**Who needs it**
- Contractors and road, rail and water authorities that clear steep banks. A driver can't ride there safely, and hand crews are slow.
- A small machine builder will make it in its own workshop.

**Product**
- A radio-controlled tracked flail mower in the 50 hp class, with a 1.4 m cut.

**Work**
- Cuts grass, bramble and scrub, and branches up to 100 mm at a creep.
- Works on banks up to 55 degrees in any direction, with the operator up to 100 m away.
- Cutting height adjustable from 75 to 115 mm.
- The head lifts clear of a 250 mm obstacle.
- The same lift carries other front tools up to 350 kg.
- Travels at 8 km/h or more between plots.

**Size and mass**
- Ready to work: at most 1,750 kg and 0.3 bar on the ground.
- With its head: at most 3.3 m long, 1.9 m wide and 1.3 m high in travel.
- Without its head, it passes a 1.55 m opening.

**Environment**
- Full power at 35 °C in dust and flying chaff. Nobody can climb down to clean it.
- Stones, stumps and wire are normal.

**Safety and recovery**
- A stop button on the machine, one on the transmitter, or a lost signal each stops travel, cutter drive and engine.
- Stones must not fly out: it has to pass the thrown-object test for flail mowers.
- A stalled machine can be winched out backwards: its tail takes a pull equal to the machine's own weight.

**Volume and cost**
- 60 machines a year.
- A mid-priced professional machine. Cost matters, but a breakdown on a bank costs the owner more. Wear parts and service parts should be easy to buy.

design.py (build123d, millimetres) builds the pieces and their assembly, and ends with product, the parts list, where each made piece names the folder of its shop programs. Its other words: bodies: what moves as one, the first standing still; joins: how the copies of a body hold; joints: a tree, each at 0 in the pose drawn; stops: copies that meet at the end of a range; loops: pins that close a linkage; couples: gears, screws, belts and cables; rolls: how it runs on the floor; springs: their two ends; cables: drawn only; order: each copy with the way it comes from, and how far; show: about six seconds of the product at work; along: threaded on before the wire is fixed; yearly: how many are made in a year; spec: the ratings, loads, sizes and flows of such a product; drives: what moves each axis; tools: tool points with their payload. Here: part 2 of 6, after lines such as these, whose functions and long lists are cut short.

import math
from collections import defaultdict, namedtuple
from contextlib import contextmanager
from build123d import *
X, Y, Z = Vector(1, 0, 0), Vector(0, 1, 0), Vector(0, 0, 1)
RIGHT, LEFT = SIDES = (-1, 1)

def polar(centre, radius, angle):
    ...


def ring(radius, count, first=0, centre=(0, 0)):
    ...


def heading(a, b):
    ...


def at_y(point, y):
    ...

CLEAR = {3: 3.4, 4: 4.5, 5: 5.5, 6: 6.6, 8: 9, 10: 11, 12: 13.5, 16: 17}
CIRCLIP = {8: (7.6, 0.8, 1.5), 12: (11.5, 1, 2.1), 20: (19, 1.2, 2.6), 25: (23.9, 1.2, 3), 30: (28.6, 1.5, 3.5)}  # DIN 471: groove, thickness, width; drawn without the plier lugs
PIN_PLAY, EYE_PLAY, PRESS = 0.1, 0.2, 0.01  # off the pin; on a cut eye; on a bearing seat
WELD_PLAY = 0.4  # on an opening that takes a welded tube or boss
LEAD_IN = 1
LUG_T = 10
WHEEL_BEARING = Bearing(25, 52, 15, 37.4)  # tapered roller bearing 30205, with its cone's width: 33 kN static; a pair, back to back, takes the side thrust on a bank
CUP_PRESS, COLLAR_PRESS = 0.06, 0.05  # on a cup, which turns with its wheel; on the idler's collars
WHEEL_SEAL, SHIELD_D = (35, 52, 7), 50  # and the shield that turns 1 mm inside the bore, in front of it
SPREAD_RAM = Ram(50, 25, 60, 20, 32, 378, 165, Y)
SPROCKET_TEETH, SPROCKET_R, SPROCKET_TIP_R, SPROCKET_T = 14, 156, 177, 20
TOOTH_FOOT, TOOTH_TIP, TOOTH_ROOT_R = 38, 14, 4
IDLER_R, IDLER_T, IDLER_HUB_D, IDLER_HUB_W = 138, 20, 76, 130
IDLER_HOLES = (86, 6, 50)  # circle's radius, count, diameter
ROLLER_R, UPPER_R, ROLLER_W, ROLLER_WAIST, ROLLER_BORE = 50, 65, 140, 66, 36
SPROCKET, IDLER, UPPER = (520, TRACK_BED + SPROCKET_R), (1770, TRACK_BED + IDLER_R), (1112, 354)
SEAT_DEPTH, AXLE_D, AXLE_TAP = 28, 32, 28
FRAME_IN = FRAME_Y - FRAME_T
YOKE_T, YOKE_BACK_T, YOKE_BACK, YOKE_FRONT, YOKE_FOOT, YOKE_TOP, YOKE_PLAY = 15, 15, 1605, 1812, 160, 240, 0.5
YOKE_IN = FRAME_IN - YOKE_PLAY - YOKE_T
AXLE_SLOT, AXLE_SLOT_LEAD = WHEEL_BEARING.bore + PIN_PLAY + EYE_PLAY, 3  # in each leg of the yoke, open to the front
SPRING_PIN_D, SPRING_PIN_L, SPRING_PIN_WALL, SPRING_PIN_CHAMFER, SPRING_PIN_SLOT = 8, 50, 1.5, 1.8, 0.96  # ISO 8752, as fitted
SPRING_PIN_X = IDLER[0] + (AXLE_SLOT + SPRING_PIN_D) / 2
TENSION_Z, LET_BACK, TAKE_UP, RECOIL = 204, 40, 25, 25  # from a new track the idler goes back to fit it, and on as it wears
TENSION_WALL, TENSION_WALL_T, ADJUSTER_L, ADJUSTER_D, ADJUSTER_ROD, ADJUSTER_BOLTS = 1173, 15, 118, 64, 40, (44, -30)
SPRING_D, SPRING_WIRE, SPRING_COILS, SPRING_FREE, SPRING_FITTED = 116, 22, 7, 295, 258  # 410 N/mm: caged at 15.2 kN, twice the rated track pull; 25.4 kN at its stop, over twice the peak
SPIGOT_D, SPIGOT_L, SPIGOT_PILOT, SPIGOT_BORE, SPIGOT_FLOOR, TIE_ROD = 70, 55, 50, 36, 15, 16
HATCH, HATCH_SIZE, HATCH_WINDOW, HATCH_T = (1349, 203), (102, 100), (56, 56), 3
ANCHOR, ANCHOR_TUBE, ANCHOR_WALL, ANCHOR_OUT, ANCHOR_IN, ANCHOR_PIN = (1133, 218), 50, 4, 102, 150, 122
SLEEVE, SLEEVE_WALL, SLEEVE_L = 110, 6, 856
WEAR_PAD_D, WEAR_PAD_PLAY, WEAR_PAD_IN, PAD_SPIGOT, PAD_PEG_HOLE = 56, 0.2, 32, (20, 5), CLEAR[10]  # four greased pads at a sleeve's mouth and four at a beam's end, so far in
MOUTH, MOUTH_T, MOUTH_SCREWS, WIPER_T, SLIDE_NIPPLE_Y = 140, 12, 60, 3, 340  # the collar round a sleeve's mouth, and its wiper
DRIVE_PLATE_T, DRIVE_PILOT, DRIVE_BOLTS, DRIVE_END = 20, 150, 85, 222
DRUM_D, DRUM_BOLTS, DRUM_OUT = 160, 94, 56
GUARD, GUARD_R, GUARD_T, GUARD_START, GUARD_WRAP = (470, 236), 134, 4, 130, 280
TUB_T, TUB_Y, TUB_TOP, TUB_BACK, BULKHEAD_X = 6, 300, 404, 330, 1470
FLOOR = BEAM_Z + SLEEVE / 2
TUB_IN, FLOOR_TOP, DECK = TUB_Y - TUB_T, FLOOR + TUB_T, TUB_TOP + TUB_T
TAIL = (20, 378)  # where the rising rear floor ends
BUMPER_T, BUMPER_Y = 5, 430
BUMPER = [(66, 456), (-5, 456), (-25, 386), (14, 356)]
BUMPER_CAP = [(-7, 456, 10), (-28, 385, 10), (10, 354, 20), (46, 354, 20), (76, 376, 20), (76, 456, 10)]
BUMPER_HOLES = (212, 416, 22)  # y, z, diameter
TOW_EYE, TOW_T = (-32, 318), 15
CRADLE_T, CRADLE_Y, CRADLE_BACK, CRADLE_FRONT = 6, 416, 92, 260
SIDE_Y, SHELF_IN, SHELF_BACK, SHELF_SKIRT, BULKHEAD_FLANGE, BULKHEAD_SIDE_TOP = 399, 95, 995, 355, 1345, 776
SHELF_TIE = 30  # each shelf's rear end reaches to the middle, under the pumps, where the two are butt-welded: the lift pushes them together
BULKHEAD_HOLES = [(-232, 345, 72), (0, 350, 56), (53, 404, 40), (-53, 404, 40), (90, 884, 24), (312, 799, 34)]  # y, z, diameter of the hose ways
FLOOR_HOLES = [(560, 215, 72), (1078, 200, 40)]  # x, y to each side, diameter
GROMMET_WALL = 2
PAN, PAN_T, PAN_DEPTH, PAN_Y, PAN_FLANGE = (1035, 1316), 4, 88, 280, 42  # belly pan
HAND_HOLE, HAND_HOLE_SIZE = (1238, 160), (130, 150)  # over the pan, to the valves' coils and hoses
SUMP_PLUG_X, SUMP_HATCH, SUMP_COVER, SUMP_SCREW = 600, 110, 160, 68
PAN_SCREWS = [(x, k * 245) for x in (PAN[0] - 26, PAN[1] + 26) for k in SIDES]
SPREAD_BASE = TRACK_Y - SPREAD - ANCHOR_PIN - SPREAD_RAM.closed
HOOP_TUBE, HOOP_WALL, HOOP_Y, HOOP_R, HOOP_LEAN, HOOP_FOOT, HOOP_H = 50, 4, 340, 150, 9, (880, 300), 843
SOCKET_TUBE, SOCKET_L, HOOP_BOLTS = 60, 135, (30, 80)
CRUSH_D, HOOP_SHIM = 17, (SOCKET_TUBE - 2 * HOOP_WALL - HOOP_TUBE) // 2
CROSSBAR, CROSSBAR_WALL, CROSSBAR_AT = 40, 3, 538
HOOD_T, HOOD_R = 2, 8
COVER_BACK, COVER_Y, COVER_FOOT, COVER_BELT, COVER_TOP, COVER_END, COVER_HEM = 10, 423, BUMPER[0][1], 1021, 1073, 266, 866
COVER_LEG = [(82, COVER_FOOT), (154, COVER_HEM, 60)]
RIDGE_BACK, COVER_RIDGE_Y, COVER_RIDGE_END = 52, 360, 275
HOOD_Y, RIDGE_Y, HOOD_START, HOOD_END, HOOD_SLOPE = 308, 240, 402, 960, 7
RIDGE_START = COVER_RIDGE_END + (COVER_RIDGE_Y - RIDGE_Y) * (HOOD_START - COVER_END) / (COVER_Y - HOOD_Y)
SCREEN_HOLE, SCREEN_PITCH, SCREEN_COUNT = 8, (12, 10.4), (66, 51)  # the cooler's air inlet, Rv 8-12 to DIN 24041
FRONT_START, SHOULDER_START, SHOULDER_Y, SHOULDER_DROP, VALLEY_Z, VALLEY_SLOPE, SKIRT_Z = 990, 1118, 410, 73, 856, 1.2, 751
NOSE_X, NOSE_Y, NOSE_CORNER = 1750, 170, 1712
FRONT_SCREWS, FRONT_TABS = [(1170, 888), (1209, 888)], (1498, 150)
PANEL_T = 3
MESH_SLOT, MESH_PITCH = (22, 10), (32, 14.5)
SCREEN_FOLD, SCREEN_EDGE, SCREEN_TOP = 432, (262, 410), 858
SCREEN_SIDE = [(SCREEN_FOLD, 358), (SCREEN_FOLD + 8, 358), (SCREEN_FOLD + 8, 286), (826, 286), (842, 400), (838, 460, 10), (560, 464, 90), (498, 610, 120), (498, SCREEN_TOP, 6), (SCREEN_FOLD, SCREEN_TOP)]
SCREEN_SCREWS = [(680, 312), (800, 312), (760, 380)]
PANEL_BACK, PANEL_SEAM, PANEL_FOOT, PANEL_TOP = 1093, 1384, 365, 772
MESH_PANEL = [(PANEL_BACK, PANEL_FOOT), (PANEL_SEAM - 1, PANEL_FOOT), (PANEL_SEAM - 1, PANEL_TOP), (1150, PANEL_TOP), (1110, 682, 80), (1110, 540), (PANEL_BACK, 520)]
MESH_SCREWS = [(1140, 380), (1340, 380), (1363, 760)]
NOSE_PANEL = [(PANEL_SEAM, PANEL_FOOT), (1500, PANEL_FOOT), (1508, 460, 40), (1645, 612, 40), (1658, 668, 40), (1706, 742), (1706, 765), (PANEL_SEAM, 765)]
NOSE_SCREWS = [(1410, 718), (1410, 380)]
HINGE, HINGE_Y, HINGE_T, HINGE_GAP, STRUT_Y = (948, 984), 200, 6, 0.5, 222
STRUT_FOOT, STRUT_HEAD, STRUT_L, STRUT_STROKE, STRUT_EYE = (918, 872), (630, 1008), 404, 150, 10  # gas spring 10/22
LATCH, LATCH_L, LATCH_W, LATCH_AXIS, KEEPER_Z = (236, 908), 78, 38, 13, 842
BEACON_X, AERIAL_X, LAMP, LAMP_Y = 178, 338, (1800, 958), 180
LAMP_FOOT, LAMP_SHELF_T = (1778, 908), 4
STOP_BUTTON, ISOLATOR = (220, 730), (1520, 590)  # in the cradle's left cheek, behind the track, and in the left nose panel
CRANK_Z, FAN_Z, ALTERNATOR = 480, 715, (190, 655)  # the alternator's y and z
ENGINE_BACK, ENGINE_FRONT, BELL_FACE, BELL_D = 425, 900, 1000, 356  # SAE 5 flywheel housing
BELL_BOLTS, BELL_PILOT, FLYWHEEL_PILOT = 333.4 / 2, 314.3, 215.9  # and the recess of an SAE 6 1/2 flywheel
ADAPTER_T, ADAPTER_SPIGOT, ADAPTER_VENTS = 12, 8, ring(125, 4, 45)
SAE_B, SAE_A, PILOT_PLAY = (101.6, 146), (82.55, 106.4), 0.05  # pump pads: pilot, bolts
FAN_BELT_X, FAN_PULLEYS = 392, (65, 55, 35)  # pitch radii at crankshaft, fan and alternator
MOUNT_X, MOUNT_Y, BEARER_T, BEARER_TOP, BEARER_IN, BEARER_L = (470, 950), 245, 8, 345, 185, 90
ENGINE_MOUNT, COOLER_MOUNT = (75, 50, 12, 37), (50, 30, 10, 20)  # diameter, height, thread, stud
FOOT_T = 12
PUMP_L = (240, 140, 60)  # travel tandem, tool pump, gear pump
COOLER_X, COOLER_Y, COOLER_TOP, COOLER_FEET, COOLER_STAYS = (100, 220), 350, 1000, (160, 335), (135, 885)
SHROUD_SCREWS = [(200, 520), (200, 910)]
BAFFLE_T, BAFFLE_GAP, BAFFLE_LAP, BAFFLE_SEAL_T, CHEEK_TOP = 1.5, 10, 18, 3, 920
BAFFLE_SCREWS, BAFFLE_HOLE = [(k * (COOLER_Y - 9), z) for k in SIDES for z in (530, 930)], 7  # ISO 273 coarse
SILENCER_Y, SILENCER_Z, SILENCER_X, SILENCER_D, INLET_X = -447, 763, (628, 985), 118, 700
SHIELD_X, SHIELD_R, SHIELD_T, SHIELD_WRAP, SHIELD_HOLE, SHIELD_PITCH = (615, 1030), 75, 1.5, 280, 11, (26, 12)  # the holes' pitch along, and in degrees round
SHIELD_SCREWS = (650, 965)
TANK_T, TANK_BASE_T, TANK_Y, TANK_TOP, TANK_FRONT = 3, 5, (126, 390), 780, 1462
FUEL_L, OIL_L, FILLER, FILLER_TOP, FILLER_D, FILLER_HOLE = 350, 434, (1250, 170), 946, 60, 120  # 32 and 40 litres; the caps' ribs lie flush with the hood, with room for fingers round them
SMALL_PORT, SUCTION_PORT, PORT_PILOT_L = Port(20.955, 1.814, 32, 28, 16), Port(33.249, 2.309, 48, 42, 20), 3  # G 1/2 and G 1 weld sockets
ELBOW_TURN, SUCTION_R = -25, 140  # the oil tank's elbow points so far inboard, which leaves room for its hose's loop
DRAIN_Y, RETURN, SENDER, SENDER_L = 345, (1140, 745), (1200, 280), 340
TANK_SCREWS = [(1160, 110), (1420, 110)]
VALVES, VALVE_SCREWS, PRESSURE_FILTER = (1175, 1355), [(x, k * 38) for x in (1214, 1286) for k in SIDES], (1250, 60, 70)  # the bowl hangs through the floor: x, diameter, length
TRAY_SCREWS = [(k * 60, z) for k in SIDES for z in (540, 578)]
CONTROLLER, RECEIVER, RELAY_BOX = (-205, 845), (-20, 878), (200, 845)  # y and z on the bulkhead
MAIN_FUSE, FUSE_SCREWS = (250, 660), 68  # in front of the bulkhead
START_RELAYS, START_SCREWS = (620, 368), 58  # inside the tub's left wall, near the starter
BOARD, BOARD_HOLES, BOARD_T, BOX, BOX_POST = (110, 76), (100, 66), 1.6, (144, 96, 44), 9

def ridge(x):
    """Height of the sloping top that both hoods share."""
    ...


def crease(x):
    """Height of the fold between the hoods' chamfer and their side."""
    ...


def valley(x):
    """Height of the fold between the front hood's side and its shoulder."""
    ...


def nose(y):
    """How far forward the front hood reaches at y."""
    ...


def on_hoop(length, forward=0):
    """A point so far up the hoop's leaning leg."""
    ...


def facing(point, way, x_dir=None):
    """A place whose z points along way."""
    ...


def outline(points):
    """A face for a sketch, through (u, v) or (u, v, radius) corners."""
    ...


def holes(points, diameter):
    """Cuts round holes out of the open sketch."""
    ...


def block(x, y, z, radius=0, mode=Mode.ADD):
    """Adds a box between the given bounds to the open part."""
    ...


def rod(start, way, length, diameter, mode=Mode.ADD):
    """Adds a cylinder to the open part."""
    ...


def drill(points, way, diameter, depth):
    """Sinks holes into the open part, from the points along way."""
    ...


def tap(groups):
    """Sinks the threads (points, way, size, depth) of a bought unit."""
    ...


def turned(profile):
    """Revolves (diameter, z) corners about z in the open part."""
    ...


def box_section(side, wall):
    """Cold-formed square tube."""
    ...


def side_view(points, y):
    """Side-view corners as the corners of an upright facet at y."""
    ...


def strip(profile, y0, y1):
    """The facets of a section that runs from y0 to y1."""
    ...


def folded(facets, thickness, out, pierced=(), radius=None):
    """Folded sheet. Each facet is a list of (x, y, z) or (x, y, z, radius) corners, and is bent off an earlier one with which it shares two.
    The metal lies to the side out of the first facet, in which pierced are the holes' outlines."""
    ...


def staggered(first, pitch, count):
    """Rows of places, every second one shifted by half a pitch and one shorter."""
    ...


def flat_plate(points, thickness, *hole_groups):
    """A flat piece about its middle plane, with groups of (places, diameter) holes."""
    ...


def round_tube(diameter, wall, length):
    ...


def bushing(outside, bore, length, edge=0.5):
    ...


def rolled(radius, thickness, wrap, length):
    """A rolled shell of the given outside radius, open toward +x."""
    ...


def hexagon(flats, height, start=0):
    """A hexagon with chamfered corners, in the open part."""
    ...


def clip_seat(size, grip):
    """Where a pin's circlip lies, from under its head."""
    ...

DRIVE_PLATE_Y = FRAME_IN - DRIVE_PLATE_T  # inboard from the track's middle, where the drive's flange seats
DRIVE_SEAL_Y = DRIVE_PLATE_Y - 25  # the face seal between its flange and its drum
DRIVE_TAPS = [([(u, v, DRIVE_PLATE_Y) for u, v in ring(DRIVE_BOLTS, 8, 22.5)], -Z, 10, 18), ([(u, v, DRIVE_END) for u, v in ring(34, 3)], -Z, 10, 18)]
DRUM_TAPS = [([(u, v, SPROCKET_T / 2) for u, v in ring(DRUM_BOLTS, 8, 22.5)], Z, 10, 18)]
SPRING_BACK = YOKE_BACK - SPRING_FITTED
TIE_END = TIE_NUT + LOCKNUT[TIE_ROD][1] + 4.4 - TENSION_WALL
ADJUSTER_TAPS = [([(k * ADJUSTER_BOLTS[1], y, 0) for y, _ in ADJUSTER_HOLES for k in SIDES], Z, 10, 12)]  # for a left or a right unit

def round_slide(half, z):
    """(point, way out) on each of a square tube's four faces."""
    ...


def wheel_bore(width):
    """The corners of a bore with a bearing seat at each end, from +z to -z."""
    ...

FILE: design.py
def make_idler_axle():
    with BuildPart() as bar:
        Cylinder((WHEEL_BEARING.bore + PRESS) / 2, 2 * (FRAME_IN - YOKE_PLAY))
        chamfer(bar.edges().filter_by(GeomType.CIRCLE), LEAD_IN)
    return bar.part


def make_bearing_spacer():
    """The idler's inner rings are pressed on against it; it is faced to suit them, for 0.05 to 0.15 of end play."""
    return bushing(AXLE_D, WHEEL_BEARING.bore + 0.2, IDLER_HUB_W - 2 * SEAT_DEPTH)


def seal_land(length):
    """The outer corners of a collar, from the bearing's face: the seal runs on it, and its shield keeps grass and grit off the seal."""
    land, step = WHEEL_SEAL[0], WHEEL_SEAL[2] + 2
    return [(land - 2, 0), (land, 1), (land, step), (SHIELD_D, step), (SHIELD_D, length - 0.5), (SHIELD_D - 1, length)]


def wheel_collar(width, wall, bore):
    length = wall - width / 2 + SEAT_DEPTH - WHEEL_BEARING.width
    with BuildPart() as collar:
        turned([(bore, 0.5), (bore + 1, 0), *seal_land(length), (bore + 1, length), (bore, length - 0.5)])
    return collar.part


def make_axle_collar():
    return wheel_collar(ROLLER_W, FRAME_IN, WHEEL_BEARING.bore + 0.2)


def make_idler_collar():
    """Pressed on the axle, it holds its cone against the spacer."""
    return wheel_collar(IDLER_HUB_W, YOKE_IN - YOKE_PLAY, WHEEL_BEARING.bore + PRESS - COLLAR_PRESS)


def make_idler_hub():
    half = IDLER_HUB_W / 2
    with BuildPart() as hub:
        turned([(IDLER_HUB_D - 2, -half), (IDLER_HUB_D, 1 - half), (IDLER_HUB_D, half - 1), (IDLER_HUB_D - 2, half)] + wheel_bore(IDLER_HUB_W))
    return hub.part


def make_idler_disc():
    with BuildPart() as disc:
        with BuildSketch():
            Circle(IDLER_R)
            holes([(0, 0)], IDLER_HUB_D + WELD_PLAY)
            holes(ring(*IDLER_HOLES[:2]), IDLER_HOLES[2])
        extrude(amount=IDLER_T / 2, both=True)
    return disc.part


def make_yoke_back():
    """The spring's front seat."""
    half = [(YOKE_IN, YOKE_FOOT), (YOKE_IN, YOKE_TOP), (SPRING_D / 2, YOKE_TOP), (SPRING_D / 4, TENSION_Z + SPRING_D / 2 - 2)]
    return flat_plate(half + [(-y, z) for y, z in reversed(half)], YOKE_BACK_T, ([(0, TENSION_Z)], SPIGOT_PILOT + WELD_PLAY))


def make_yoke_leg():
    """The track holds the idler's axle against the end of the slot; a spring pin across the slot keeps it there while the track is off."""
    back = YOKE_BACK - 10
    with BuildPart() as leg:
        with BuildSketch() as side:
            add(outline([(back, YOKE_FOOT, 4), (YOKE_FRONT, YOKE_FOOT, 10), (YOKE_FRONT, YOKE_TOP, 10), (back, YOKE_TOP, 4)]))
            SlotCenterPoint((YOKE_FRONT, IDLER[1]), IDLER, AXLE_SLOT, mode=Mode.SUBTRACT)
            chamfer(side.vertices().group_by(Axis.X)[-1].sort_by(Axis.Y)[1:3], AXLE_SLOT_LEAD)
        extrude(amount=YOKE_T / 2, both=True)
        drill([(SPRING_PIN_X, YOKE_FOOT, 0)], Y, SPRING_PIN_D, YOKE_TOP - YOKE_FOOT)
    return leg.part


def make_spring_spigot():
    """z runs back from the yoke. It centres the spring; the tie rod's nut cages the spring against its floor, and the recoil ends on the adjuster's nose."""
    pilot, floor = 3 - YOKE_BACK_T, SPIGOT_L - SPIGOT_FLOOR
    with BuildPart() as spigot:
        turned([(SPIGOT_BORE, pilot), (SPIGOT_PILOT - 2, pilot), (SPIGOT_PILOT, pilot + 1), (SPIGOT_PILOT, 0), (SPIGOT_D, 0), (SPIGOT_D, SPIGOT_L - 3), (SPIGOT_D - 6, SPIGOT_L),
                (TIE_ROD + 0.5, SPIGOT_L), (TIE_ROD + 0.5, floor), (SPIGOT_BORE, floor)])
    return spigot.part


def make_recoil_spring():
    return round_tube(SPRING_D, SPRING_WIRE, SPRING_FITTED)


def make_adjuster_barrel():
    valve, pipe = HATCH[0] - TENSION_WALL, SPRING_D / 2 + 8
    with BuildPart() as barrel:  # z runs forward from its flange, y toward the grease valve
        with BuildSketch():
            RectangleRounded(ADJUSTER_D + 24, 2 * ADJUSTER_BOLTS[0] + 28, 12)
        extrude(amount=12)
        rod((0, 0, 0), Z, ADJUSTER_L, ADJUSTER_D)
        rod((0, 0, 20), Y, pipe + 5, 14)  # the feed pipe runs beside the barrel to the hatch
        rod((0, pipe, 20), Z, valve - 20, 10)
        block((-9, 9), (pipe - 6, pipe + 7), (valve - 9, valve + 9), 2)
        rod((0, pipe, valve), Y, 16, 7)
        drill([(0, 0, 12)], Z, ADJUSTER_ROD + 8, LET_BACK + TAKE_UP + 20)
        drill([(0, 0, 12)], Z, ADJUSTER_ROD + 0.1, ADJUSTER_L)
        tap(ADJUSTER_TAPS)
    return barrel.part


def make_adjuster_piston():
    seat, head = SPRING_BACK - TENSION_WALL, 12 + LET_BACK
    nose = seat + SPRING_FITTED - SPIGOT_L - RECOIL
    with BuildPart() as piston:  # drawn as a new track leaves it, in the barrel's frame
        turned([(0, head), (ADJUSTER_ROD + 7.9, head), (ADJUSTER_ROD + 7.9, head + 20), (ADJUSTER_ROD, head + 20), (ADJUSTER_ROD, seat - 14), (SPRING_D, seat - 14), (SPRING_D, seat),
                (SPIGOT_D, seat), (SPIGOT_D, seat + 30), (ADJUSTER_ROD, seat + 45), (ADJUSTER_ROD, nose), (TIE_ROD, nose), (TIE_ROD, TIE_END), (0, TIE_END)])
    return piston.part


def make_sprocket():
    with BuildPart() as sprocket:
        with BuildSketch() as wheel:
            Circle(SPROCKET_R)
            with PolarLocations(0, SPROCKET_TEETH, -90):
                add(outline([(SPROCKET_R - 6, -TOOTH_FOOT / 2 - 2), (SPROCKET_TIP_R, -TOOTH_TIP / 2, 4), (SPROCKET_TIP_R, TOOTH_TIP / 2, 4), (SPROCKET_R - 6, TOOTH_FOOT / 2 + 2)]))
            fillet([root for root in wheel.vertices() if math.hypot(root.X, root.Y) < SPROCKET_R + 0.1 and abs(root.Y) > 0.1], TOOTH_ROOT_R)
            holes([(0, 0)], DRUM_D + 0.4)
            holes(ring(DRUM_BOLTS, 8, 22.5), CLEAR[10])
        extrude(amount=SPROCKET_T / 2, both=True)
    return sprocket.part


def make_track_motor():
    """Piston motor, brake and spindle of the final drive; z runs inboard from the track's middle."""
    with BuildPart() as motor:
        turned([(0, -30), (90, -30), (90, DRIVE_SEAL_Y), (170, DRIVE_SEAL_Y), (170, DRIVE_SEAL_Y + 5), (2 * DRIVE_BOLTS + 22, DRIVE_SEAL_Y + 5), (2 * DRIVE_BOLTS + 22, DRIVE_PLATE_Y),
                (DRIVE_PILOT, DRIVE_PLATE_Y), (DRIVE_PILOT, FRAME_IN + 2), (136, FRAME_IN + 8), (136, 160), (112, 166), (112, DRIVE_END), (0, DRIVE_END)])
        block((0, 58), (-38, 38), (168, DRIVE_END - 2), 4)  # port block
        tap(DRIVE_TAPS)
    return motor.part


def make_track_drum():
    """The turning case of the final drive's planetary gears."""
    with BuildPart() as drum:
        turned([(0, -DRUM_OUT), (DRUM_D - 30, -DRUM_OUT), (DRUM_D - 30, 4 - DRUM_OUT), (DRUM_D - 6, 4 - DRUM_OUT), (DRUM_D, 7 - DRUM_OUT), (DRUM_D, SPROCKET_T / 2), (2 * DRUM_BOLTS + 24, SPROCKET_T / 2),
                (2 * DRUM_BOLTS + 24, SPROCKET_T / 2 + 18), (170, SPROCKET_T / 2 + 18), (170, DRIVE_SEAL_Y - 0.1), (90.1, DRIVE_SEAL_Y - 0.1), (90.1, -30.1), (0, -30.1)])
        for u, v in ring(46, 2, 60):  # oil plugs
            rod((u, v, -DRUM_OUT), -Z, 4, 18)
        tap(DRUM_TAPS)
    return drum.part


def make_motor_guard():
    return rolled(GUARD_R, GUARD_T, GUARD_WRAP, DRIVE_END - GUARD_START)


def make_guard_disc():
    with BuildPart() as disc:
        with BuildSketch():
            Circle(GUARD_R - 1)
            holes(ring(34, 3, 0, (SPROCKET[0] - GUARD[0], SPROCKET[1] - GUARD[1])), CLEAR[10])
        extrude(amount=GUARD_T / 2, both=True)
    return disc.part


# ================================================================ chassis
BULKHEAD_FRONT = BULKHEAD_X + TUB_T
BOX_SCREWS = [(RELAY_BOX[0] + k * (BOX[0] / 2 + 10), RELAY_BOX[1]) for k in SIDES]
CONTROLLER_SCREWS = [(CONTROLLER[0] + k * 75, CONTROLLER[1]) for k in SIDES]
RECEIVER_SCREWS = [(RECEIVER[0] + k * 72, RECEIVER[1]) for k in SIDES]
HOLDER_SCREWS = [(MAIN_FUSE[0], MAIN_FUSE[1] + k * FUSE_SCREWS / 2) for k in SIDES]
RELAY_SCREWS = [(START_RELAYS[0] + k * START_SCREWS, START_RELAYS[1]) for k in SIDES]
SUMP_SCREWS = ring(SUMP_SCREW * math.sqrt(2), 4, 45, (SUMP_PLUG_X, 0))
TANK_L = {RIGHT: FUEL_L, LEFT: OIL_L}
SILENCER_BOLTS = [on_hoop(445), on_hoop(495)]
CLEANER_BOLTS = (-70, 70)


def make_tub():
    wall = [(TUB_BACK, FLOOR), (BULKHEAD_X, FLOOR), (BULKHEAD_X, TUB_TOP), (BUMPER[0][0], TUB_TOP, 6), (BUMPER[0][0], COVER_FOOT - BUMPER_T), (10, COVER_FOOT - BUMPER_T), (-10, 392), (TAIL[0], TAIL[1] - 8), (TUB_BACK - 30, FLOOR + 18), (TUB_BACK, FLOOR + 18)]
    with BuildPart() as tub:
        add(folded(strip([(TUB_BACK, FLOOR), (BULKHEAD_X, FLOOR)], -TUB_Y, TUB_Y) + [side_view(wall, k * TUB_Y) for k in SIDES], TUB_T, Z))
        for x, y, diameter in FLOOR_HOLES:
            drill([(x, k * y, FLOOR) for k in SIDES], Z, diameter + 2 * GROMMET_WALL, TUB_T)
        with BuildSketch(Plane.XY.offset(FLOOR)):
            with Locations(*[(HAND_HOLE[0], k * HAND_HOLE[1]) for k in SIDES]):
                RectangleRounded(*HAND_HOLE_SIZE, 30)
            with Locations((SUMP_PLUG_X, 0)):
                RectangleRounded(SUMP_HATCH, SUMP_HATCH, 20)
        extrude(amount=TUB_T, mode=Mode.SUBTRACT)
        drill([(PRESSURE_FILTER[0], 0, FLOOR)], Z, PRESSURE_FILTER[1] + 6, TUB_T)
        drill([(x, y, FLOOR) for x, y in VALVE_SCREWS], Z, CLEAR[8], TUB_T)
        drill([(x, y, FLOOR) for x, y in PAN_SCREWS + SUMP_SCREWS], Z, 6, TUB_T)
        drill([at_y(p, TUB_Y) for p in RELAY_SCREWS], -Y, 6, TUB_T)
        drill([at_y(p, -TUB_Y) for p in SCREEN_SCREWS], Y, 6, 2 * TUB_Y)
    return tub.part


def make_rear_floor():
    length = math.dist((TUB_BACK, FLOOR_TOP), TAIL)
    return flat_plate([(0, 14 - TUB_IN), (30, -TUB_IN), (length, -TUB_IN), (length, TUB_IN), (30, TUB_IN), (0, TUB_IN - 14)], TUB_T)


def make_sleeve():
    """z runs across the machine from its middle, and y up."""
    with BuildPart() as sleeve:
        extrude(box_section(SLEEVE, SLEEVE_WALL), amount=SLEEVE_L / 2, both=True)
        for k in SIDES:
            for point, way in round_slide(SLEEVE / 2, k * (SLEEVE_L / 2 - MOUTH_T - WEAR_PAD_D / 2)):
                drill([point], -way, 10, SLEEVE_WALL)
            drill([(0, SLEEVE / 2, k * SLIDE_NIPPLE_Y)], -Y, 6, SLEEVE_WALL)
    return sleeve.part


def make_sump_cover():
    with BuildPart() as cover:
        with BuildSketch():
            RectangleRounded(SUMP_COVER, SUMP_COVER, 12)
            holes([(x - SUMP_PLUG_X, y) for x, y in SUMP_SCREWS], CLEAR[6])
        extrude(amount=-PAN_T)
    return cover.part


def make_spread_lug():
    drop = ANCHOR[1] - FLOOR
    return flat_plate([(-SPREAD_BASE - 28, 0), (-SPREAD_BASE - 28, drop - 26, 24), (SPREAD_BASE + 28, drop - 26, 24), (SPREAD_BASE + 28, 0)], LUG_T, ([(k * SPREAD_BASE, drop) for k in SIDES], SPREAD_RAM.pin + EYE_PLAY))


def make_belly_pan():
    section = [(PAN[0] - PAN_FLANGE, FLOOR), (PAN[0], FLOOR), (PAN[0] + 20, FLOOR - PAN_DEPTH), (PAN[1] - 20, FLOOR - PAN_DEPTH), (PAN[1], FLOOR), (PAN[1] + PAN_FLANGE, FLOOR)]
    with BuildPart() as pan:
        add(folded(strip(section, -PAN_Y, PAN_Y), PAN_T, -Z))
        drill([(x, y, FLOOR) for x, y in PAN_SCREWS], -Z, CLEAR[6], PAN_T)
    return pan.part

def make_bulkhead():
    top, x = ridge(BULKHEAD_FRONT) - TUB_T / math.cos(math.radians(HOOD_SLOPE)), BULKHEAD_FRONT
    half = [(TUB_Y, FLOOR), (SIDE_Y, SHELF_SKIRT - 10), (SIDE_Y - 16, SHELF_SKIRT + 10), (SIDE_Y - 16, DECK + 2), (SIDE_Y, DECK + 2), (SIDE_Y, BULKHEAD_SIDE_TOP), (SIDE_Y - 18, BULKHEAD_SIDE_TOP), (HOOD_Y - 8, valley(x) - 10), (HOOD_Y - 8, crease(x) - 6), (RIDGE_Y - 6, top)]
    face = [(x, y, z) for y, z in half] + [(x, -y, z) for y, z in reversed(half)]
    flange = [(x, DECK + 2), (BULKHEAD_FLANGE, DECK + 2), (BULKHEAD_FLANGE, BULKHEAD_SIDE_TOP), (x, BULKHEAD_SIDE_TOP)]
    with BuildPart() as bulkhead:
        add(folded([face] + [side_view(flange, k * SIDE_Y) for k in SIDES], TUB_T, -X))
        for y, z, diameter in BULKHEAD_HOLES:
            drill([(x, y, z)], -X, diameter + 2 * GROMMET_WALL, TUB_T)
        drill([(x, y, z) for y, z in TRAY_SCREWS], -X, CLEAR[6], TUB_T)
        drill([(x, y, z) for y, z in BOX_SCREWS + CONTROLLER_SCREWS + RECEIVER_SCREWS + HOLDER_SCREWS], -X, 6, TUB_T)
        drill([at_y(p, -SIDE_Y) for p in (MESH_SCREWS[2], NOSE_SCREWS[0])], Y, 6, 2 * SIDE_Y)
    return bulkhead.part


def make_grommet(bore, plate=TUB_T):
    """Lines a hose way; the plate lies from z = 0 to -plate."""
    neck = bore + 2 * GROMMET_WALL
    with BuildPart() as grommet:
        turned([(bore, 2), (neck + 5, 2), (neck + 5, 0), (neck, 0), (neck, -plate), (neck + 1.4, -plate), (neck - 1, -plate - 2), (bore, -plate - 2)])
    return grommet.part


def tank_screws(side):
    return [(x, side * y) for x, y in TANK_SCREWS + [(TANK_FRONT - (OIL_L if side == LEFT else FUEL_L) - 16, 345)]]


def outlet(side):
    """In the middle of the tank's floor, which stays covered on a bank of 55 degrees either way until a fifth is left."""
    return TANK_FRONT - TANK_L[side] / 2, side * sum(TANK_Y) / 2


def drain(side):
    """Outside the tub, over the open ground."""
    return outlet(side)[0], side * DRAIN_Y


def shelf(side):
    back = SHELF_BACK + 40
    top = [(BULKHEAD_X, SIDE_Y), (SHELF_BACK, SIDE_Y), (SHELF_BACK, TUB_IN - 10), (back, TUB_IN - 30), (back, 0), (back + SHELF_TIE, 0), (back + SHELF_TIE, SHELF_IN, 20), (BULKHEAD_X, SHELF_IN)]
    skirt = [(SHELF_BACK, DECK), (BULKHEAD_X, DECK), (BULKHEAD_X, SHELF_SKIRT), (SHELF_BACK, SHELF_SKIRT, 20)]
    with BuildPart() as plate:
        add(folded([[(x, side * y, DECK, *corner) for x, y, *corner in top], side_view(skirt, side * SIDE_Y)], TUB_T, -Z))
        drill([(x, y, DECK) for x, y in tank_screws(side)], -Z, 6, TUB_T)
        drill([(*drain(side), DECK)], -Z, SMALL_PORT.outside + 16, TUB_T)
        with BuildSketch(Plane.XY.offset(DECK)):  # the outlet goes through with its fitting
            with Locations(outlet(side)):
                if side == LEFT:
                    SlotCenterPoint(polar((0, 0), 24, ELBOW_TURN), (0, 0), SUCTION_PORT.outside + 16)
                else:
                    Circle(SMALL_PORT.outside / 2 + 8)
        extrude(amount=-TUB_T, mode=Mode.SUBTRACT)
        drill([at_y(p, side * SIDE_Y) for p in MESH_SCREWS[:2] + NOSE_SCREWS[1:]], -Y * side, 6, TUB_T)
    return plate.part


def make_shelf_right():
    return shelf(RIGHT)


def make_shelf_left():
    return shelf(LEFT)


def keeper_screws():
    return [(LATCH[0] + k * 9, KEEPER_Z) for k in SIDES]


def make_cooler_cradle():
    cheek = [(CRADLE_BACK, TUB_TOP), (CRADLE_FRONT, TUB_TOP), (CRADLE_FRONT, COVER_HEM - 8, 10), (190, COVER_HEM - 8, 10), (170, CHEEK_TOP, 15), (CRADLE_BACK, CHEEK_TOP, 6)]
    with BuildPart() as cradle:
        add(folded(strip([(CRADLE_BACK, TUB_TOP), (CRADLE_FRONT, TUB_TOP)], -CRADLE_Y, CRADLE_Y) + [side_view(cheek, k * CRADLE_Y) for k in SIDES], CRADLE_T, Z))
        drill([(COOLER_FEET[0], k * COOLER_FEET[1], TUB_TOP) for k in SIDES], Z, CLEAR[10], CRADLE_T)
        drill([at_y(COOLER_STAYS, -CRADLE_Y)], Y, CLEAR[10], 2 * CRADLE_Y)
        drill([at_y(p, -CRADLE_Y) for p in keeper_screws()], Y, CLEAR[5], 2 * CRADLE_Y)
        drill([at_y(STOP_BUTTON, CRADLE_Y)], -Y, 22.3, CRADLE_T)
    return cradle.part


def make_bumper():
    y, z, diameter = BUMPER_HOLES
    square = Vector(BUMPER[1][1] - BUMPER[2][1], 0, BUMPER[2][0] - BUMPER[1][0]).normalized()
    x = BUMPER[2][0] + (z - BUMPER[2][1]) * -square.Z / square.X
    with BuildPart() as bumper:
        add(folded(strip(BUMPER, -BUMPER_Y, BUMPER_Y), BUMPER_T, -Z))
        drill([Vector(x, k * y, z) - square for k in SIDES], square, diameter, BUMPER_T + 2)
    return bumper.part


def make_bumper_cap():
    return flat_plate(BUMPER_CAP, BUMPER_T)


def make_tow_eye():
    lip, chin = BUMPER[3], polar(BUMPER[3], 42, heading(BUMPER[3], BUMPER[2]))
    floor = [polar(polar(TAIL, k, heading(TAIL, (TUB_BACK, FLOOR_TOP))), TUB_T, heading(TAIL, (TUB_BACK, FLOOR_TOP)) - 90) for k in (110, 20)]
    return flat_plate([(TOW_EYE[0] - 42, TOW_EYE[1] + 30, 30), (TOW_EYE[0] - 42, TOW_EYE[1] - 42, 40), (TOW_EYE[0] + 40, TOW_EYE[1] - 42, 40), *floor, (lip[0] + 10, lip[1] - 2), lip, chin], TOW_T, ([TOW_EYE], 46))


def make_engine_bearer():
    section = [(TUB_IN, BEARER_TOP), (BEARER_IN, BEARER_TOP), (BEARER_IN, FLOOR_TOP)]
    with BuildPart() as bearer:
        add(folded([[(k * BEARER_L / 2, *p) for k, p in ((-1, a), (1, a), (1, b), (-1, b))] for a, b in zip(section, section[1:])], BEARER_T, -Z))
        drill([(0, MOUNT_Y, BEARER_TOP)], -Z, CLEAR[ENGINE_MOUNT[2]], BEARER_T)
    return bearer.part


def make_hoop_pad():
    return flat_plate([(-36, 4, 6), (36, 4, 6), (36, 98, 6), (-36, 98, 6)], HOOP_Y - SOCKET_TUBE / 2 - TUB_Y)


def make_hoop_socket():
    with BuildPart() as socket:
        extrude(box_section(SOCKET_TUBE, HOOP_WALL), amount=SOCKET_L)
        drill([(-SOCKET_TUBE / 2, 0, z) for z in HOOP_BOLTS], X, CLEAR[10], SOCKET_TUBE)
    return socket.part


def make_hoop():
    with BuildPart() as hoop:  # z runs up its legs
        with BuildLine():
            path = FilletPolyline((0, -HOOP_Y, 0), (0, -HOOP_Y, HOOP_H), (0, HOOP_Y, HOOP_H), (0, HOOP_Y, 0), radius=HOOP_R)
        sweep(Pos(0, -HOOP_Y) * box_section(HOOP_TUBE, HOOP_WALL), path=path)
        drill([(-HOOP_TUBE / 2, k * HOOP_Y, z) for z in HOOP_BOLTS for k in SIDES], X, CRUSH_D, HOOP_TUBE)
        drill([(0, -HOOP_Y - HOOP_TUBE / 2, math.dist(HOOP_FOOT, p)) for p in SILENCER_BOLTS], Y, CRUSH_D, HOOP_TUBE)
    return hoop.part


def make_crush_sleeve():
    """Keeps a bolt from squeezing the hoop."""
    return bushing(CRUSH_D - EYE_PLAY, CLEAR[10], HOOP_TUBE)


def make_hoop_shim():
    return flat_plate([(-17, 0, 4), (17, 0, 4), (17, SOCKET_L), (-17, SOCKET_L)], HOOP_SHIM, ([(0, z) for z in HOOP_BOLTS], CLEAR[10]))


def make_crossbar():
    with BuildPart() as bar:
        extrude(box_section(CROSSBAR, CROSSBAR_WALL), amount=HOOP_Y - HOOP_TUBE / 2, both=True)
        drill([(-CROSSBAR / 2, 0, z) for z in CLEANER_BOLTS], X, CLEAR[8], CROSSBAR)
    return bar.part


def make_hinge_post():
    top = CROSSBAR_AT + CROSSBAR / 2
    return flat_plate([on_hoop(top, 14), (HINGE[0] + 16, HINGE[1] + 14, 14), (HINGE[0] - 16, HINGE[1] + 14, 14), (STRUT_FOOT[0] - 14, STRUT_FOOT[1] + 10, 12), (STRUT_FOOT[0] - 14, STRUT_FOOT[1] - 14, 10), on_hoop(top, -20)],
                      HINGE_T, ([HINGE], 12 + EYE_PLAY), ([STRUT_FOOT], 8 + EYE_PLAY))


def make_hood_arm():
    top = CROSSBAR_AT + CROSSBAR / 2
    return flat_plate([on_hoop(top, -2), on_hoop(top, 20), on_hoop(top - 30, 20), (1040, 866, 20), (1228, 872, 10), (1228, 904, 10), (975, 915, 10)], HINGE_T, (FRONT_SCREWS, 6))


def make_hood_tab():
    return flat_plate([(-32, -20, 6), (20, -20, 6), (20, 20, 6), (-32, 20, 6)], TUB_T, ([(0, 0)], 6))


# ================================================================ covers
HOOD_TOP = Location((RIDGE_START, 0, COVER_TOP), (0, HOOD_SLOPE, 0))  # both hoods are drawn with their sloping top level
BEACON_SCREWS = ring(52, 3, 60, (BEACON_X, 0))
LATCH_SCREWS = [(LATCH[0], LATCH[1] - 14), (LATCH[0], LATCH[1] - 30)]


def make_cover_back():
    """The perforated rear face, its chamfer and the flat top."""
    back = [(COVER_BACK, k * COVER_Y, z) for k, z in ((-1, COVER_FOOT), (1, COVER_FOOT), (1, COVER_BELT), (-1, COVER_BELT))]
    chamfered = back[2:] + [(RIDGE_BACK, k * COVER_RIDGE_Y, COVER_TOP) for k in SIDES]
    half = [(RIDGE_BACK, COVER_RIDGE_Y), (COVER_RIDGE_END, COVER_RIDGE_Y), (RIDGE_START, RIDGE_Y)]
    top = [(x, y, COVER_TOP) for x, y in half] + [(x, -y, COVER_TOP) for x, y in reversed(half)]
    first = (-(SCREEN_COUNT[0] - 1) * SCREEN_PITCH[0] / 2, (COVER_FOOT + COVER_BELT - (SCREEN_COUNT[1] - 1) * SCREEN_PITCH[1]) / 2)
    mesh = [Wire.make_circle(SCREEN_HOLE / 2, Plane((COVER_BACK, y, z), z_dir=X)) for y, z in staggered(first, SCREEN_PITCH, SCREEN_COUNT)]
    with BuildPart() as cover:
        add(folded([back, chamfered, top], HOOD_T, -X, mesh, radius=HOOD_R))
        drill([(x, y, COVER_TOP) for x, y in BEACON_SCREWS], Z, CLEAR[5], HOOD_T)
        drill([(x, 0, COVER_TOP) for x in (BEACON_X, AERIAL_X)], Z, CLEAR[16], HOOD_T)
    return cover.part


def cover_side(side):
    wall = side_view([(COVER_BACK, COVER_FOOT), *COVER_LEG, (COVER_END, COVER_HEM), (COVER_END, COVER_BELT), (COVER_BACK, COVER_BELT)], side * COVER_Y)
    with BuildPart() as cover:
        add(folded([wall, wall[-2:] + [(x, side * COVER_RIDGE_Y, COVER_TOP) for x in (RIDGE_BACK, COVER_RIDGE_END)]], HOOD_T, Y * side, radius=HOOD_R))
        drill([at_y(p, side * COVER_Y) for p in LATCH_SCREWS], Y * side, CLEAR[5], HOOD_T)
    return cover.part


def make_cover_side_right():
    return cover_side(RIGHT)


def make_cover_side_left():
    return cover_side(LEFT)


def cover_corner(side):
    """The slanting facet where the wide cover narrows to the engine hood; it stops short of the hollow seam by 0.7 of its thickness."""
    wide, narrow = Vector(COVER_END, side * COVER_Y), Vector(HOOD_START, side * HOOD_Y)
    short = (wide - narrow).normalized() * 0.7 * HOOD_T
    wall = [tuple(p + Z * z) for p, z in ((wide, COVER_HEM), (narrow + short, COVER_HEM), (narrow + short, COVER_BELT), (wide, COVER_BELT))]
    chamfered = wall[2:] + [(COVER_RIDGE_END, side * COVER_RIDGE_Y, COVER_TOP), tuple(Vector(RIDGE_START, side * RIDGE_Y, COVER_TOP) + short)]
    with BuildPart() as corner:
        add(folded([wall, chamfered], HOOD_T, Y * side, radius=HOOD_R))
    return corner.part


def make_cover_corner_right():
    return cover_corner(RIGHT)


def make_cover_corner_left():
    return cover_corner(LEFT)


def levelled(corners):
    return [(*(HOOD_TOP.inverse() * Pos(*p[:3])).position, *p[3:]) for p in corners]


def make_engine_hood():
    facets = strip([(x, ridge(x)) for x in (RIDGE_START, HOOD_END)], -RIDGE_Y, RIDGE_Y)
    for k in SIDES:
        fold = [(x, k * HOOD_Y, crease(x)) for x in (HOOD_END, HOOD_START)]
        facets += [[(x, k * RIDGE_Y, ridge(x)) for x in (RIDGE_START, HOOD_END)] + fold, fold + side_view([(HOOD_START, COVER_HEM), (HOOD_END - 4, COVER_HEM, 8)], k * HOOD_Y)]
    with BuildPart() as hood:
        add(folded([levelled(facet) for facet in facets], HOOD_T, Z, radius=HOOD_R))
    return hood.part


def make_hood_rib():
    """Stiffens the engine hood, and carries its hinge and gas spring."""
    back, front = STRUT_HEAD[0] - 110, HOOD_END - 2
    return flat_plate([(back, ridge(back)), (back, ridge(back) - 14), (STRUT_HEAD[0] - 10, STRUT_HEAD[1] - 18, 20), (HINGE[0] - 70, HINGE[1] + 4, 30), (HINGE[0] - 10, HINGE[1] - 18, 14),
                       (HINGE[0] + 17, HINGE[1] - 12, 12), (HINGE[0] + 17, HINGE[1] + 12, 6), (front, ridge(front))], HINGE_T, ([HINGE], 12 + EYE_PLAY), ([STRUT_HEAD], 8 + EYE_PLAY))


def strut_stud(shoulder):
    """Its spigot is welded into a plate at z = 0; the gas spring's eye runs between the shoulder and a circlip."""
    (groove, thickness, _), seat = CIRCLIP[8], shoulder + clip_seat(8, STRUT_EYE)
    with BuildPart() as stud:
        turned([(0, -HINGE_T), (8, -HINGE_T), (8, 0), (14, 0), (14, shoulder), (8, shoulder), (8, seat), (groove, seat), (groove, seat + thickness + 0.1), (8, seat + thickness + 0.1), (8, seat + 3), (7, seat + 3.5), (0, seat + 3.5)])
    return stud.part


def make_post_stud():
    return strut_stud(STRUT_Y - STRUT_EYE / 2 - HINGE_Y - HINGE_T / 2)


def make_rib_stud():
    return strut_stud(STRUT_Y - STRUT_EYE / 2 - HINGE_Y - 1.5 * HINGE_T - HINGE_GAP)


def make_front_hood():
    on_top = lambda x, y: (x, y, ridge(x))
    facets = [[on_top(FRONT_START, -RIDGE_Y), *(on_top(nose(y), y) for y in (-RIDGE_Y, -NOSE_Y, NOSE_Y, RIDGE_Y)), on_top(FRONT_START, RIDGE_Y)]]
    for k in SIDES:
        fold = [(x, k * HOOD_Y, crease(x)) for x in (nose(HOOD_Y + HOOD_T), FRONT_START)]
        hem = [(FRONT_START, COVER_HEM), (SHOULDER_START - 4, COVER_HEM)] + [(x, valley(x) - 2 * HOOD_T) for x in (SHOULDER_START, nose(HOOD_Y + HOOD_T))]
        facets += [[on_top(FRONT_START, k * RIDGE_Y), on_top(nose(RIDGE_Y), k * RIDGE_Y)] + fold, fold + side_view(hem, k * HOOD_Y)]
    with BuildPart() as hood:
        add(folded([levelled(facet) for facet in facets], HOOD_T, Z, radius=HOOD_R))
        drill(levelled(side_view(FRONT_SCREWS, -SHOULDER_Y)), Y, CLEAR[6], 2 * SHOULDER_Y)
        drill(levelled([on_top(FRONT_TABS[0], k * FRONT_TABS[1]) for k in SIDES]), Z, CLEAR[6], HOOD_T)
        drill(levelled([on_top(FILLER[0], k * FILLER[1]) for k in SIDES]), Z, FILLER_HOLE, HOOD_T)  # over the fillers
    return hood.part


def shoulder(side):
    """Slopes from the front hood's side out over a tank, and ends in a skirt."""
    root = HOOD_Y + HOOD_T
    hollow = [(x, side * root, valley(x) - SHOULDER_DROP * HOOD_T / (SHOULDER_Y - HOOD_Y)) for x in (SHOULDER_START, nose(root))]
    rim = [(x, side * SHOULDER_Y, valley(x) - SHOULDER_DROP) for x in (NOSE_CORNER, SHOULDER_START + 26)]
    with BuildPart() as wing:
        add(folded([hollow + rim, rim + side_view([(SHOULDER_START + 30, SKIRT_Z), (NOSE_CORNER, SKIRT_Z)], side * SHOULDER_Y)], HOOD_T, Z, radius=HOOD_R))
    return wing.part


def make_shoulder_right():
    return shoulder(RIGHT)


def make_shoulder_left():
    return shoulder(LEFT)


def make_hood_nose():
    edge = lambda k: [(nose(y), k * y, z) for y, z in ((NOSE_Y, SKIRT_Z), (SHOULDER_Y, SKIRT_Z), (SHOULDER_Y, valley(NOSE_CORNER) - SHOULDER_DROP), (HOOD_Y, valley(nose(HOOD_Y))),
                                                       (HOOD_Y, crease(nose(HOOD_Y))), (RIDGE_Y, ridge(nose(RIDGE_Y))), (NOSE_Y, ridge(NOSE_X)))]
    middle = [edge(-1)[0], edge(1)[0], edge(1)[-1], edge(-1)[-1]]
    with BuildPart() as front:
        add(folded([middle, edge(RIGHT), edge(LEFT)], HOOD_T, X, radius=HOOD_R))
        drill([(NOSE_X, k * (NOSE_Y - 40), LAMP_FOOT[1] - 30) for k in SIDES], X, 12, HOOD_T)
    return front.part


def make_lamp_shelf():
    back, front, end = NOSE_X + HOOD_T - LAMP_FOOT[0], 20, LAMP_Y + 22
    return flat_plate([(back, -NOSE_Y + 4), (back + 6, -end, 6), (front, -end, 12), (front, end, 12), (back + 6, end, 6), (back, NOSE_Y - 4)], LAMP_SHELF_T, ([(0, k * LAMP_Y) for k in SIDES], CLEAR[8]))


def side_screen(side):
    wall = side_view(SCREEN_SIDE, side * TUB_Y)
    edge = Vector(SCREEN_EDGE[0], side * (SCREEN_EDGE[1] - PANEL_T))
    slant = [wall[0], wall[-1], tuple(edge + Z * SCREEN_TOP), tuple(edge + Z * DECK)]
    rearward = (edge - Vector(SCREEN_FOLD, side * TUB_Y)).normalized()
    with BuildPart() as screen:
        add(folded([wall, slant], PANEL_T, Y * side))
        with BuildSketch(Plane((SCREEN_FOLD, side * TUB_Y, 0), x_dir=rearward, z_dir=rearward.cross(Z))):
            with Locations(*staggered((28, 522), MESH_PITCH, (6, 23))):
                SlotOverall(MESH_SLOT[0] - 2, MESH_SLOT[1])
        extrude(amount=PANEL_T + 1, both=True, mode=Mode.SUBTRACT)
        with BuildSketch(Plane.XZ.offset(-side * TUB_Y)):
            with Locations(*[(SCREEN_FOLD + 26 + row % 2 * MESH_PITCH[0] / 2, 522 + row * MESH_PITCH[1]) for row in range(23)]):
                SlotOverall(*MESH_SLOT)
        extrude(amount=PANEL_T + 1, both=True, mode=Mode.SUBTRACT)
        drill([at_y(p, side * TUB_Y) for p in SCREEN_SCREWS], Y * side, CLEAR[6], PANEL_T)
    return screen.part


def make_side_screen_right():
    return side_screen(RIGHT)


def make_side_screen_left():
    return side_screen(LEFT)


def mesh_panel(side):
    facets = [side_view(MESH_PANEL, side * SIDE_Y)]
    if side == RIGHT:  # a lip turns in behind the fuel tank
        facets.append([facets[0][0], facets[0][-1], (PANEL_BACK - 22, side * (SIDE_Y - 40), 450), (PANEL_BACK - 22, side * (SIDE_Y - 40), DECK + 8)])
        facets[0][0] = facets[1][0] = (PANEL_BACK, side * SIDE_Y, DECK + 8)
        facets[0][1:1] = side_view([(PANEL_BACK + 14, DECK + 8), (PANEL_BACK + 14, PANEL_FOOT)], side * SIDE_Y)
    with BuildPart() as panel:
        add(folded(facets, PANEL_T, Y * side))
        with BuildSketch(Plane.XZ.offset(-side * SIDE_Y)):
            with Locations(*[(x, z) for x, z in staggered((1142, 458), MESH_PITCH, (8, 19)) if x < PANEL_SEAM - 26 and z - 640 < 1.7 * (x - 1142)]):
                SlotOverall(*MESH_SLOT)
        extrude(amount=PANEL_T + 1, both=True, mode=Mode.SUBTRACT)
        drill([at_y(p, side * SIDE_Y) for p in MESH_SCREWS], Y * side, CLEAR[6], PANEL_T)
    return panel.part


def make_mesh_panel_right():
    return mesh_panel(RIGHT)


def make_mesh_panel_left():
    return mesh_panel(LEFT)


def make_nose_panel_right():
    return flat_plate(NOSE_PANEL, PANEL_T, (NOSE_SCREWS, CLEAR[6]))


def make_nose_panel_left():
    return flat_plate(NOSE_PANEL, PANEL_T, (NOSE_SCREWS, CLEAR[6]), ([ISOLATOR], 22.3))


# ---------------------------------------------------------------- bought fittings of the covers
BEACON_TAPS = [([(x - BEACON_X, y, 0) for x, y in BEACON_SCREWS], Z, 5, 12)]
LATCH_TAPS = [([(0, z - LATCH[1], 0) for _, z in LATCH_SCREWS], Z, 5, 7)]
KEEPER_TAPS = [([(x - LATCH[0], 0, 0) for x, _ in keeper_screws()], Z, 5, 9)]
LAMP_TAPS = [([(0, 0, 0)], Z, 8, 14)]


def make_beacon_base():
    with BuildPart() as base:
        turned([(0, 0), (156, 0), (156, 6), (134, 16), (122, 28), (118, 40), (100, 40), (100, 46), (0, 46)])
        tap(BEACON_TAPS)
    return base.part


def make_beacon_lens():
    with BuildPart() as lens:
        turned([(100, 40), (114, 40), (106, 88), (100, 92), (0, 92), (0, 88), (96, 88), (100, 84)])
    return lens.part


def make_aerial():
    with BuildPart() as aerial:
        turned([(0, -16), (16, -16), (16, 0), (40, 0), (40, 16), (26, 30), (20, 38), (14, 76), (8, 82), (0, 82)])
    return aerial.part


def make_panel_nut(size, flats):
    with BuildPart() as nut:
        hexagon(flats, 5)
        drill([(0, 0, 0)], Z, size, 5)
    return nut.part


def make_work_lamp():
    centre = Vector(LAMP[0] - LAMP_FOOT[0], 0, LAMP[1] - LAMP_FOOT[1])
    with BuildPart() as lamp:  # stands on its foot and shines along +x
        revolve(facing(centre, X) * (Plane.XZ * outline([(0, -34), (24, -34, 8), (42, -6, 10), (43, 18), (38, 22), (0, 22)])), Axis(centre, X))
        for y in (-18, -9, 0, 9, 18):  # cooling fins
            block((centre.X - 40, centre.X - 14), (y - 1.5, y + 1.5), (centre.Z - 20, centre.Z + 26 - abs(y) / 3))
        block((-16, 14), (-15, 15), (0, 26), 3)
        tap(LAMP_TAPS)
    return lamp.part


def make_latch_base():
    """y runs up and z out of the cover; the paddle's pivot lies along x, LATCH_AXIS above the origin."""
    with BuildPart() as base:
        block((-14, 14), (-38, 8), (0, 8))
        block((-14, 14), (-5, 5), (0, LATCH_AXIS + 3))
        rod((-LATCH_W / 2, 0, LATCH_AXIS), X, LATCH_W, 5)
        tap(LATCH_TAPS)
    return base.part


def make_latch_paddle():
    hook = KEEPER_Z - LATCH[1] - 7
    with BuildPart() as paddle:
        block((-LATCH_W / 2, LATCH_W / 2), (-LATCH_L, 10), (8.5, 23), 3)
        block((-14.3, 14.3), (hook, 12), (0, 20.5), mode=Mode.SUBTRACT)
        block((-14, 14), (-LATCH_L + 1, hook), (1, 12))  # the hook lies under the keeper
        drill([(-LATCH_W / 2, 0, LATCH_AXIS)], X, 5.1, LATCH_W)
    return paddle.part


def make_latch_keeper():
    with BuildPart() as keeper:
        block((-14, 14), (-7, 7), (0, COVER_Y + HOOD_T - CRADLE_Y + 6))
        tap(KEEPER_TAPS)
    return keeper.part


def strut_eye(x, way):
    rod((x, -STRUT_EYE / 2, 0), Y, STRUT_EYE, 16)
    block((x, x + way * 25), (-STRUT_EYE / 2, STRUT_EYE / 2), (-6, 6))
    drill([(x, -STRUT_EYE / 2, 0)], Y, 8.1, STRUT_EYE)


def make_strut_tube():
    with BuildPart() as tube:
        rod((24, 0, 0), X, STRUT_STROKE + 53, 22)
        strut_eye(0, 1)
        drill([(36, 0, 0)], X, 18, STRUT_STROKE + 16)
        drill([(36, 0, 0)], X, 10.1, STRUT_L)
    return tube.part


def make_strut_rod():
    with BuildPart() as piston:  # drawn pushed in, in the tube's frame
        rod((36, 0, 0), X, 16, 17.9)
        rod((36, 0, 0), X, STRUT_L - STRUT_STROKE - 60, 10)
        strut_eye(STRUT_L - STRUT_STROKE, -1)
    return piston.part


def make_stop_button():
    with BuildPart() as button:
        turned([(0, -47), (20, -47), (20, -14), (22, -14), (22, 0), (29.5, 0), (29.5, 11), (20, 11), (20, 20), (40, 22), (40, 33), (30, 39), (0, 39)])
    return button.part


def make_isolator():
    with BuildPart() as switch:
        turned([(0, -50), (21, -50), (22, -14), (22, 0), (40, 0), (40, 8), (16, 10), (16, 22), (0, 22)])
        block((-26, 26), (-4, 4), (18, 36), 3)
    return switch.part


# ================================================================ engine, pumps, cooler and exhaust
CRANK, FAN, DYNAMO = Vector(0, 0, CRANK_Z), Vector(0, 0, FAN_Z), Vector(0, *ALTERNATOR)
FOOT_Z = BEARER_TOP + ENGINE_MOUNT[1]
FEET = [(x, k * MOUNT_Y) for x in MOUNT_X for k in SIDES]
FLYWHEEL_FACE, FAN_HUB, MANIFOLD_Y, FLANGE_T = BELL_FACE - 40, 335, -215, 14
PUMP_X = [BELL_FACE + ADAPTER_T + sum(PUMP_L[:k]) for k in range(3)]
BELL_TAPS = [([CRANK + Vector(BELL_FACE, u, v) for u, v in ring(BELL_BOLTS, 8, 22.5)], -X, 10, 22)]
FLYWHEEL_TAPS = [([CRANK + Vector(FLYWHEEL_FACE, u, v) for u, v in ring(100, 6)], -X, 8, 16)]  # SAE 6 1/2 flywheel
FAN_TAPS = [([FAN + Vector(FAN_HUB, u, v) for u, v in ring(25, 4, 45)], X, 8, 14)]
TRAVEL_TAPS = [([(0, k * SAE_B[1] / 2, PUMP_L[0]) for k in SIDES], -Z, 12, 20)]
TOOL_PUMP_TAPS = [([(k * SAE_A[1] / 2, 0, PUMP_L[1]) for k in SIDES], -Z, 10, 18)]
COOLER_FOOT = DECK + COOLER_MOUNT[1]
COOLER_STAY_Y = CRADLE_Y - CRADLE_T - COOLER_MOUNT[1]
COOLER_TAPS = [([(COOLER_FEET[0], k * COOLER_FEET[1], COOLER_FOOT) for k in SIDES], Z, 10, 23)] + [
    ([at_y(COOLER_STAYS, k * COOLER_STAY_Y)], -Y * k, 10, 23) for k in SIDES] + [([at_y(p, k * COOLER_Y) for p in SHROUD_SCREWS], -Y * k, 6, 14) for k in SIDES] + [
    ([(COOLER_X[0], y, z) for y, z in BAFFLE_SCREWS], X, 6, 14)]
VALVE_TAPS = [([(x, y, FLOOR_TOP) for x, y in VALVE_SCREWS], Z, 8, 18)]
SILENCER = Vector(0, SILENCER_Y, SILENCER_Z)
SHIELD_BOSS = SHIELD_R - SHIELD_T - 0.3
SILENCER_TAPS = [([at_y(p, -HOOP_Y - HOOP_TUBE / 2) for p in SILENCER_BOLTS], -Y, 10, 18)] + [([SILENCER + Vector(x, 0, k * SHIELD_BOSS) for x in SHIELD_SCREWS], -Z * k, 6, 12) for k in SIDES]
HOOP_UP, HOOP_FORWARD = at_y(polar((0, 0), 1, 90 - HOOP_LEAN), 0), at_y(polar((0, 0), 1, -HOOP_LEAN), 0)
CLEANER_TAPS = [([at_y(on_hoop(CROSSBAR_AT, CROSSBAR / 2), y) for y in CLEANER_BOLTS], HOOP_FORWARD, 8, 24)]
PIPE_START = SILENCER_X[1] - 33
SPLINE = ring(11.1, 13)  # SAE B shaft, 13 teeth

def make_engine_block():
    cylinders = [ENGINE_BACK + 75 + 108 * k for k in range(4)]
    with BuildPart() as engine:
        block((ENGINE_BACK, ENGINE_FRONT), (-135, 135), (400, 625), 14)  # crankcase
        block((ENGINE_BACK + 60, ENGINE_FRONT - 20), (-118, 118), (292, 420), 20)  # deep sump for slopes
        rod((SUMP_PLUG_X, 0, 294), -Z, 12, 24)  # its drain plug
        block((ENGINE_BACK + 5, ENGINE_FRONT - 5), (-95, 95), (600, 730), 10)
        block((ENGINE_BACK + 10, ENGINE_FRONT - 10), (-110, 110), (720, 800), 8)  # head
        block((ENGINE_BACK + 25, ENGINE_FRONT - 25), (-74, 74), (780, 858), 22)  # rocker cover
        rod((ENGINE_BACK + 90, 0, 850), Z, 26, 46)  # oil filler
        block((ENGINE_BACK - 14, ENGINE_BACK + 20), (-205, 110), (430, 610), 10)  # gear case
        rod(FAN + X * (FAN_BELT_X + 14), X, 50, 104)  # water pump
        rod(CRANK + X * (ENGINE_FRONT - 2), X, BELL_FACE - ENGINE_FRONT + 2, BELL_D)
        for k in SIDES:  # exhaust to the right, intake to the left
            rod((cylinders[0] - 25, k * 150, SILENCER_Z), X, cylinders[-1] - cylinders[0] + 50, 54)
            for x in cylinders:
                rod((x, k * 100, SILENCER_Z), Y * k, 50, 40)
        rod((INLET_X, -150, SILENCER_Z), -Y, -MANIFOLD_Y - 150 + 25, 44)
        rod((cylinders[-1], 150, SILENCER_Z), Z, 60, 50)
        rod((720, 172, 520), X, 190, 88)  # starter
        rod((790, 170, 584), X, 100, 48)
        for x, y in FEET:
            block((x - 36, x + 36), (math.copysign(125 if x < ENGINE_FRONT else 150, y), y + math.copysign(30, y)), (FOOT_Z, FOOT_Z + FOOT_T), 3)
            block((x - 36, x - 26), (math.copysign(125 if x < ENGINE_FRONT else 160, y), y - math.copysign(30, y)), (FOOT_Z + 2, FOOT_Z + 50))
        drill([CRANK + X * (FLYWHEEL_FACE - 36)], X, BELL_PILOT, 100)
        drill([CRANK + X * (ENGINE_BACK - 20)], X, 50.1, 600)
        drill([FAN + X * FAN_BELT_X], X, 30.1, 60)
        drill([(x, y, FOOT_Z) for x, y in FEET], Z, CLEAR[12], FOOT_T)
        tap(BELL_TAPS)
    return engine.part


def fan_pulley(axis, radius):
    """A one-groove AVX13 pulley in the fan belt's plane, in the open part."""
    rim, root = 2 * radius + 5.6, 2 * radius - 22
    revolve(facing(axis + X * FAN_BELT_X, X) * (Plane.XZ * outline([(d / 2, z) for d, z in ((0, -10), (rim, -10), (rim, -6.35), (root, -1.33), (root, 1.33), (rim, 6.35), (rim, 10), (0, 10))])), Axis(axis, X))


def make_crankshaft():
    with BuildPart() as crank:
        rod(CRANK + X * (FAN_BELT_X + 8), X, FLYWHEEL_FACE - FAN_BELT_X - 8, 50)
        rod(CRANK + X * (FLYWHEEL_FACE + 6), -X, 41.9, 296)
        drill([CRANK + X * FLYWHEEL_FACE], X, FLYWHEEL_PILOT, 6)
        fan_pulley(CRANK, FAN_PULLEYS[0])
        tap(FLYWHEEL_TAPS)
    return crank.part


def make_fan_spindle():
    with BuildPart() as spindle:
        rod(FAN + X * FAN_HUB, X, FAN_BELT_X - FAN_HUB - 8, 72)
        rod(FAN + X * (FAN_BELT_X + 8), X, 51.9, 30)
        fan_pulley(FAN, FAN_PULLEYS[1])
        tap(FAN_TAPS)
    return spindle.part


def make_alternator():
    with BuildPart() as alternator:
        rod(DYNAMO + X * (ENGINE_BACK + 22), X, 120, 114)
        fillet(alternator.edges().filter_by(GeomType.CIRCLE), 10)
        block((ENGINE_BACK + 30, ENGINE_BACK + 50), (95, DYNAMO.Y), (DYNAMO.Z, DYNAMO.Z + 30))
        drill([DYNAMO + X * ENGINE_BACK], X, 17.1, 110)
    return alternator.part


def make_alternator_rotor():
    with BuildPart() as rotor:
        rod(DYNAMO + X * (FAN_BELT_X + 8), X, ENGINE_BACK + 109.9 - FAN_BELT_X - 8, 17)
        fan_pulley(DYNAMO, FAN_PULLEYS[2])
    return rotor.part
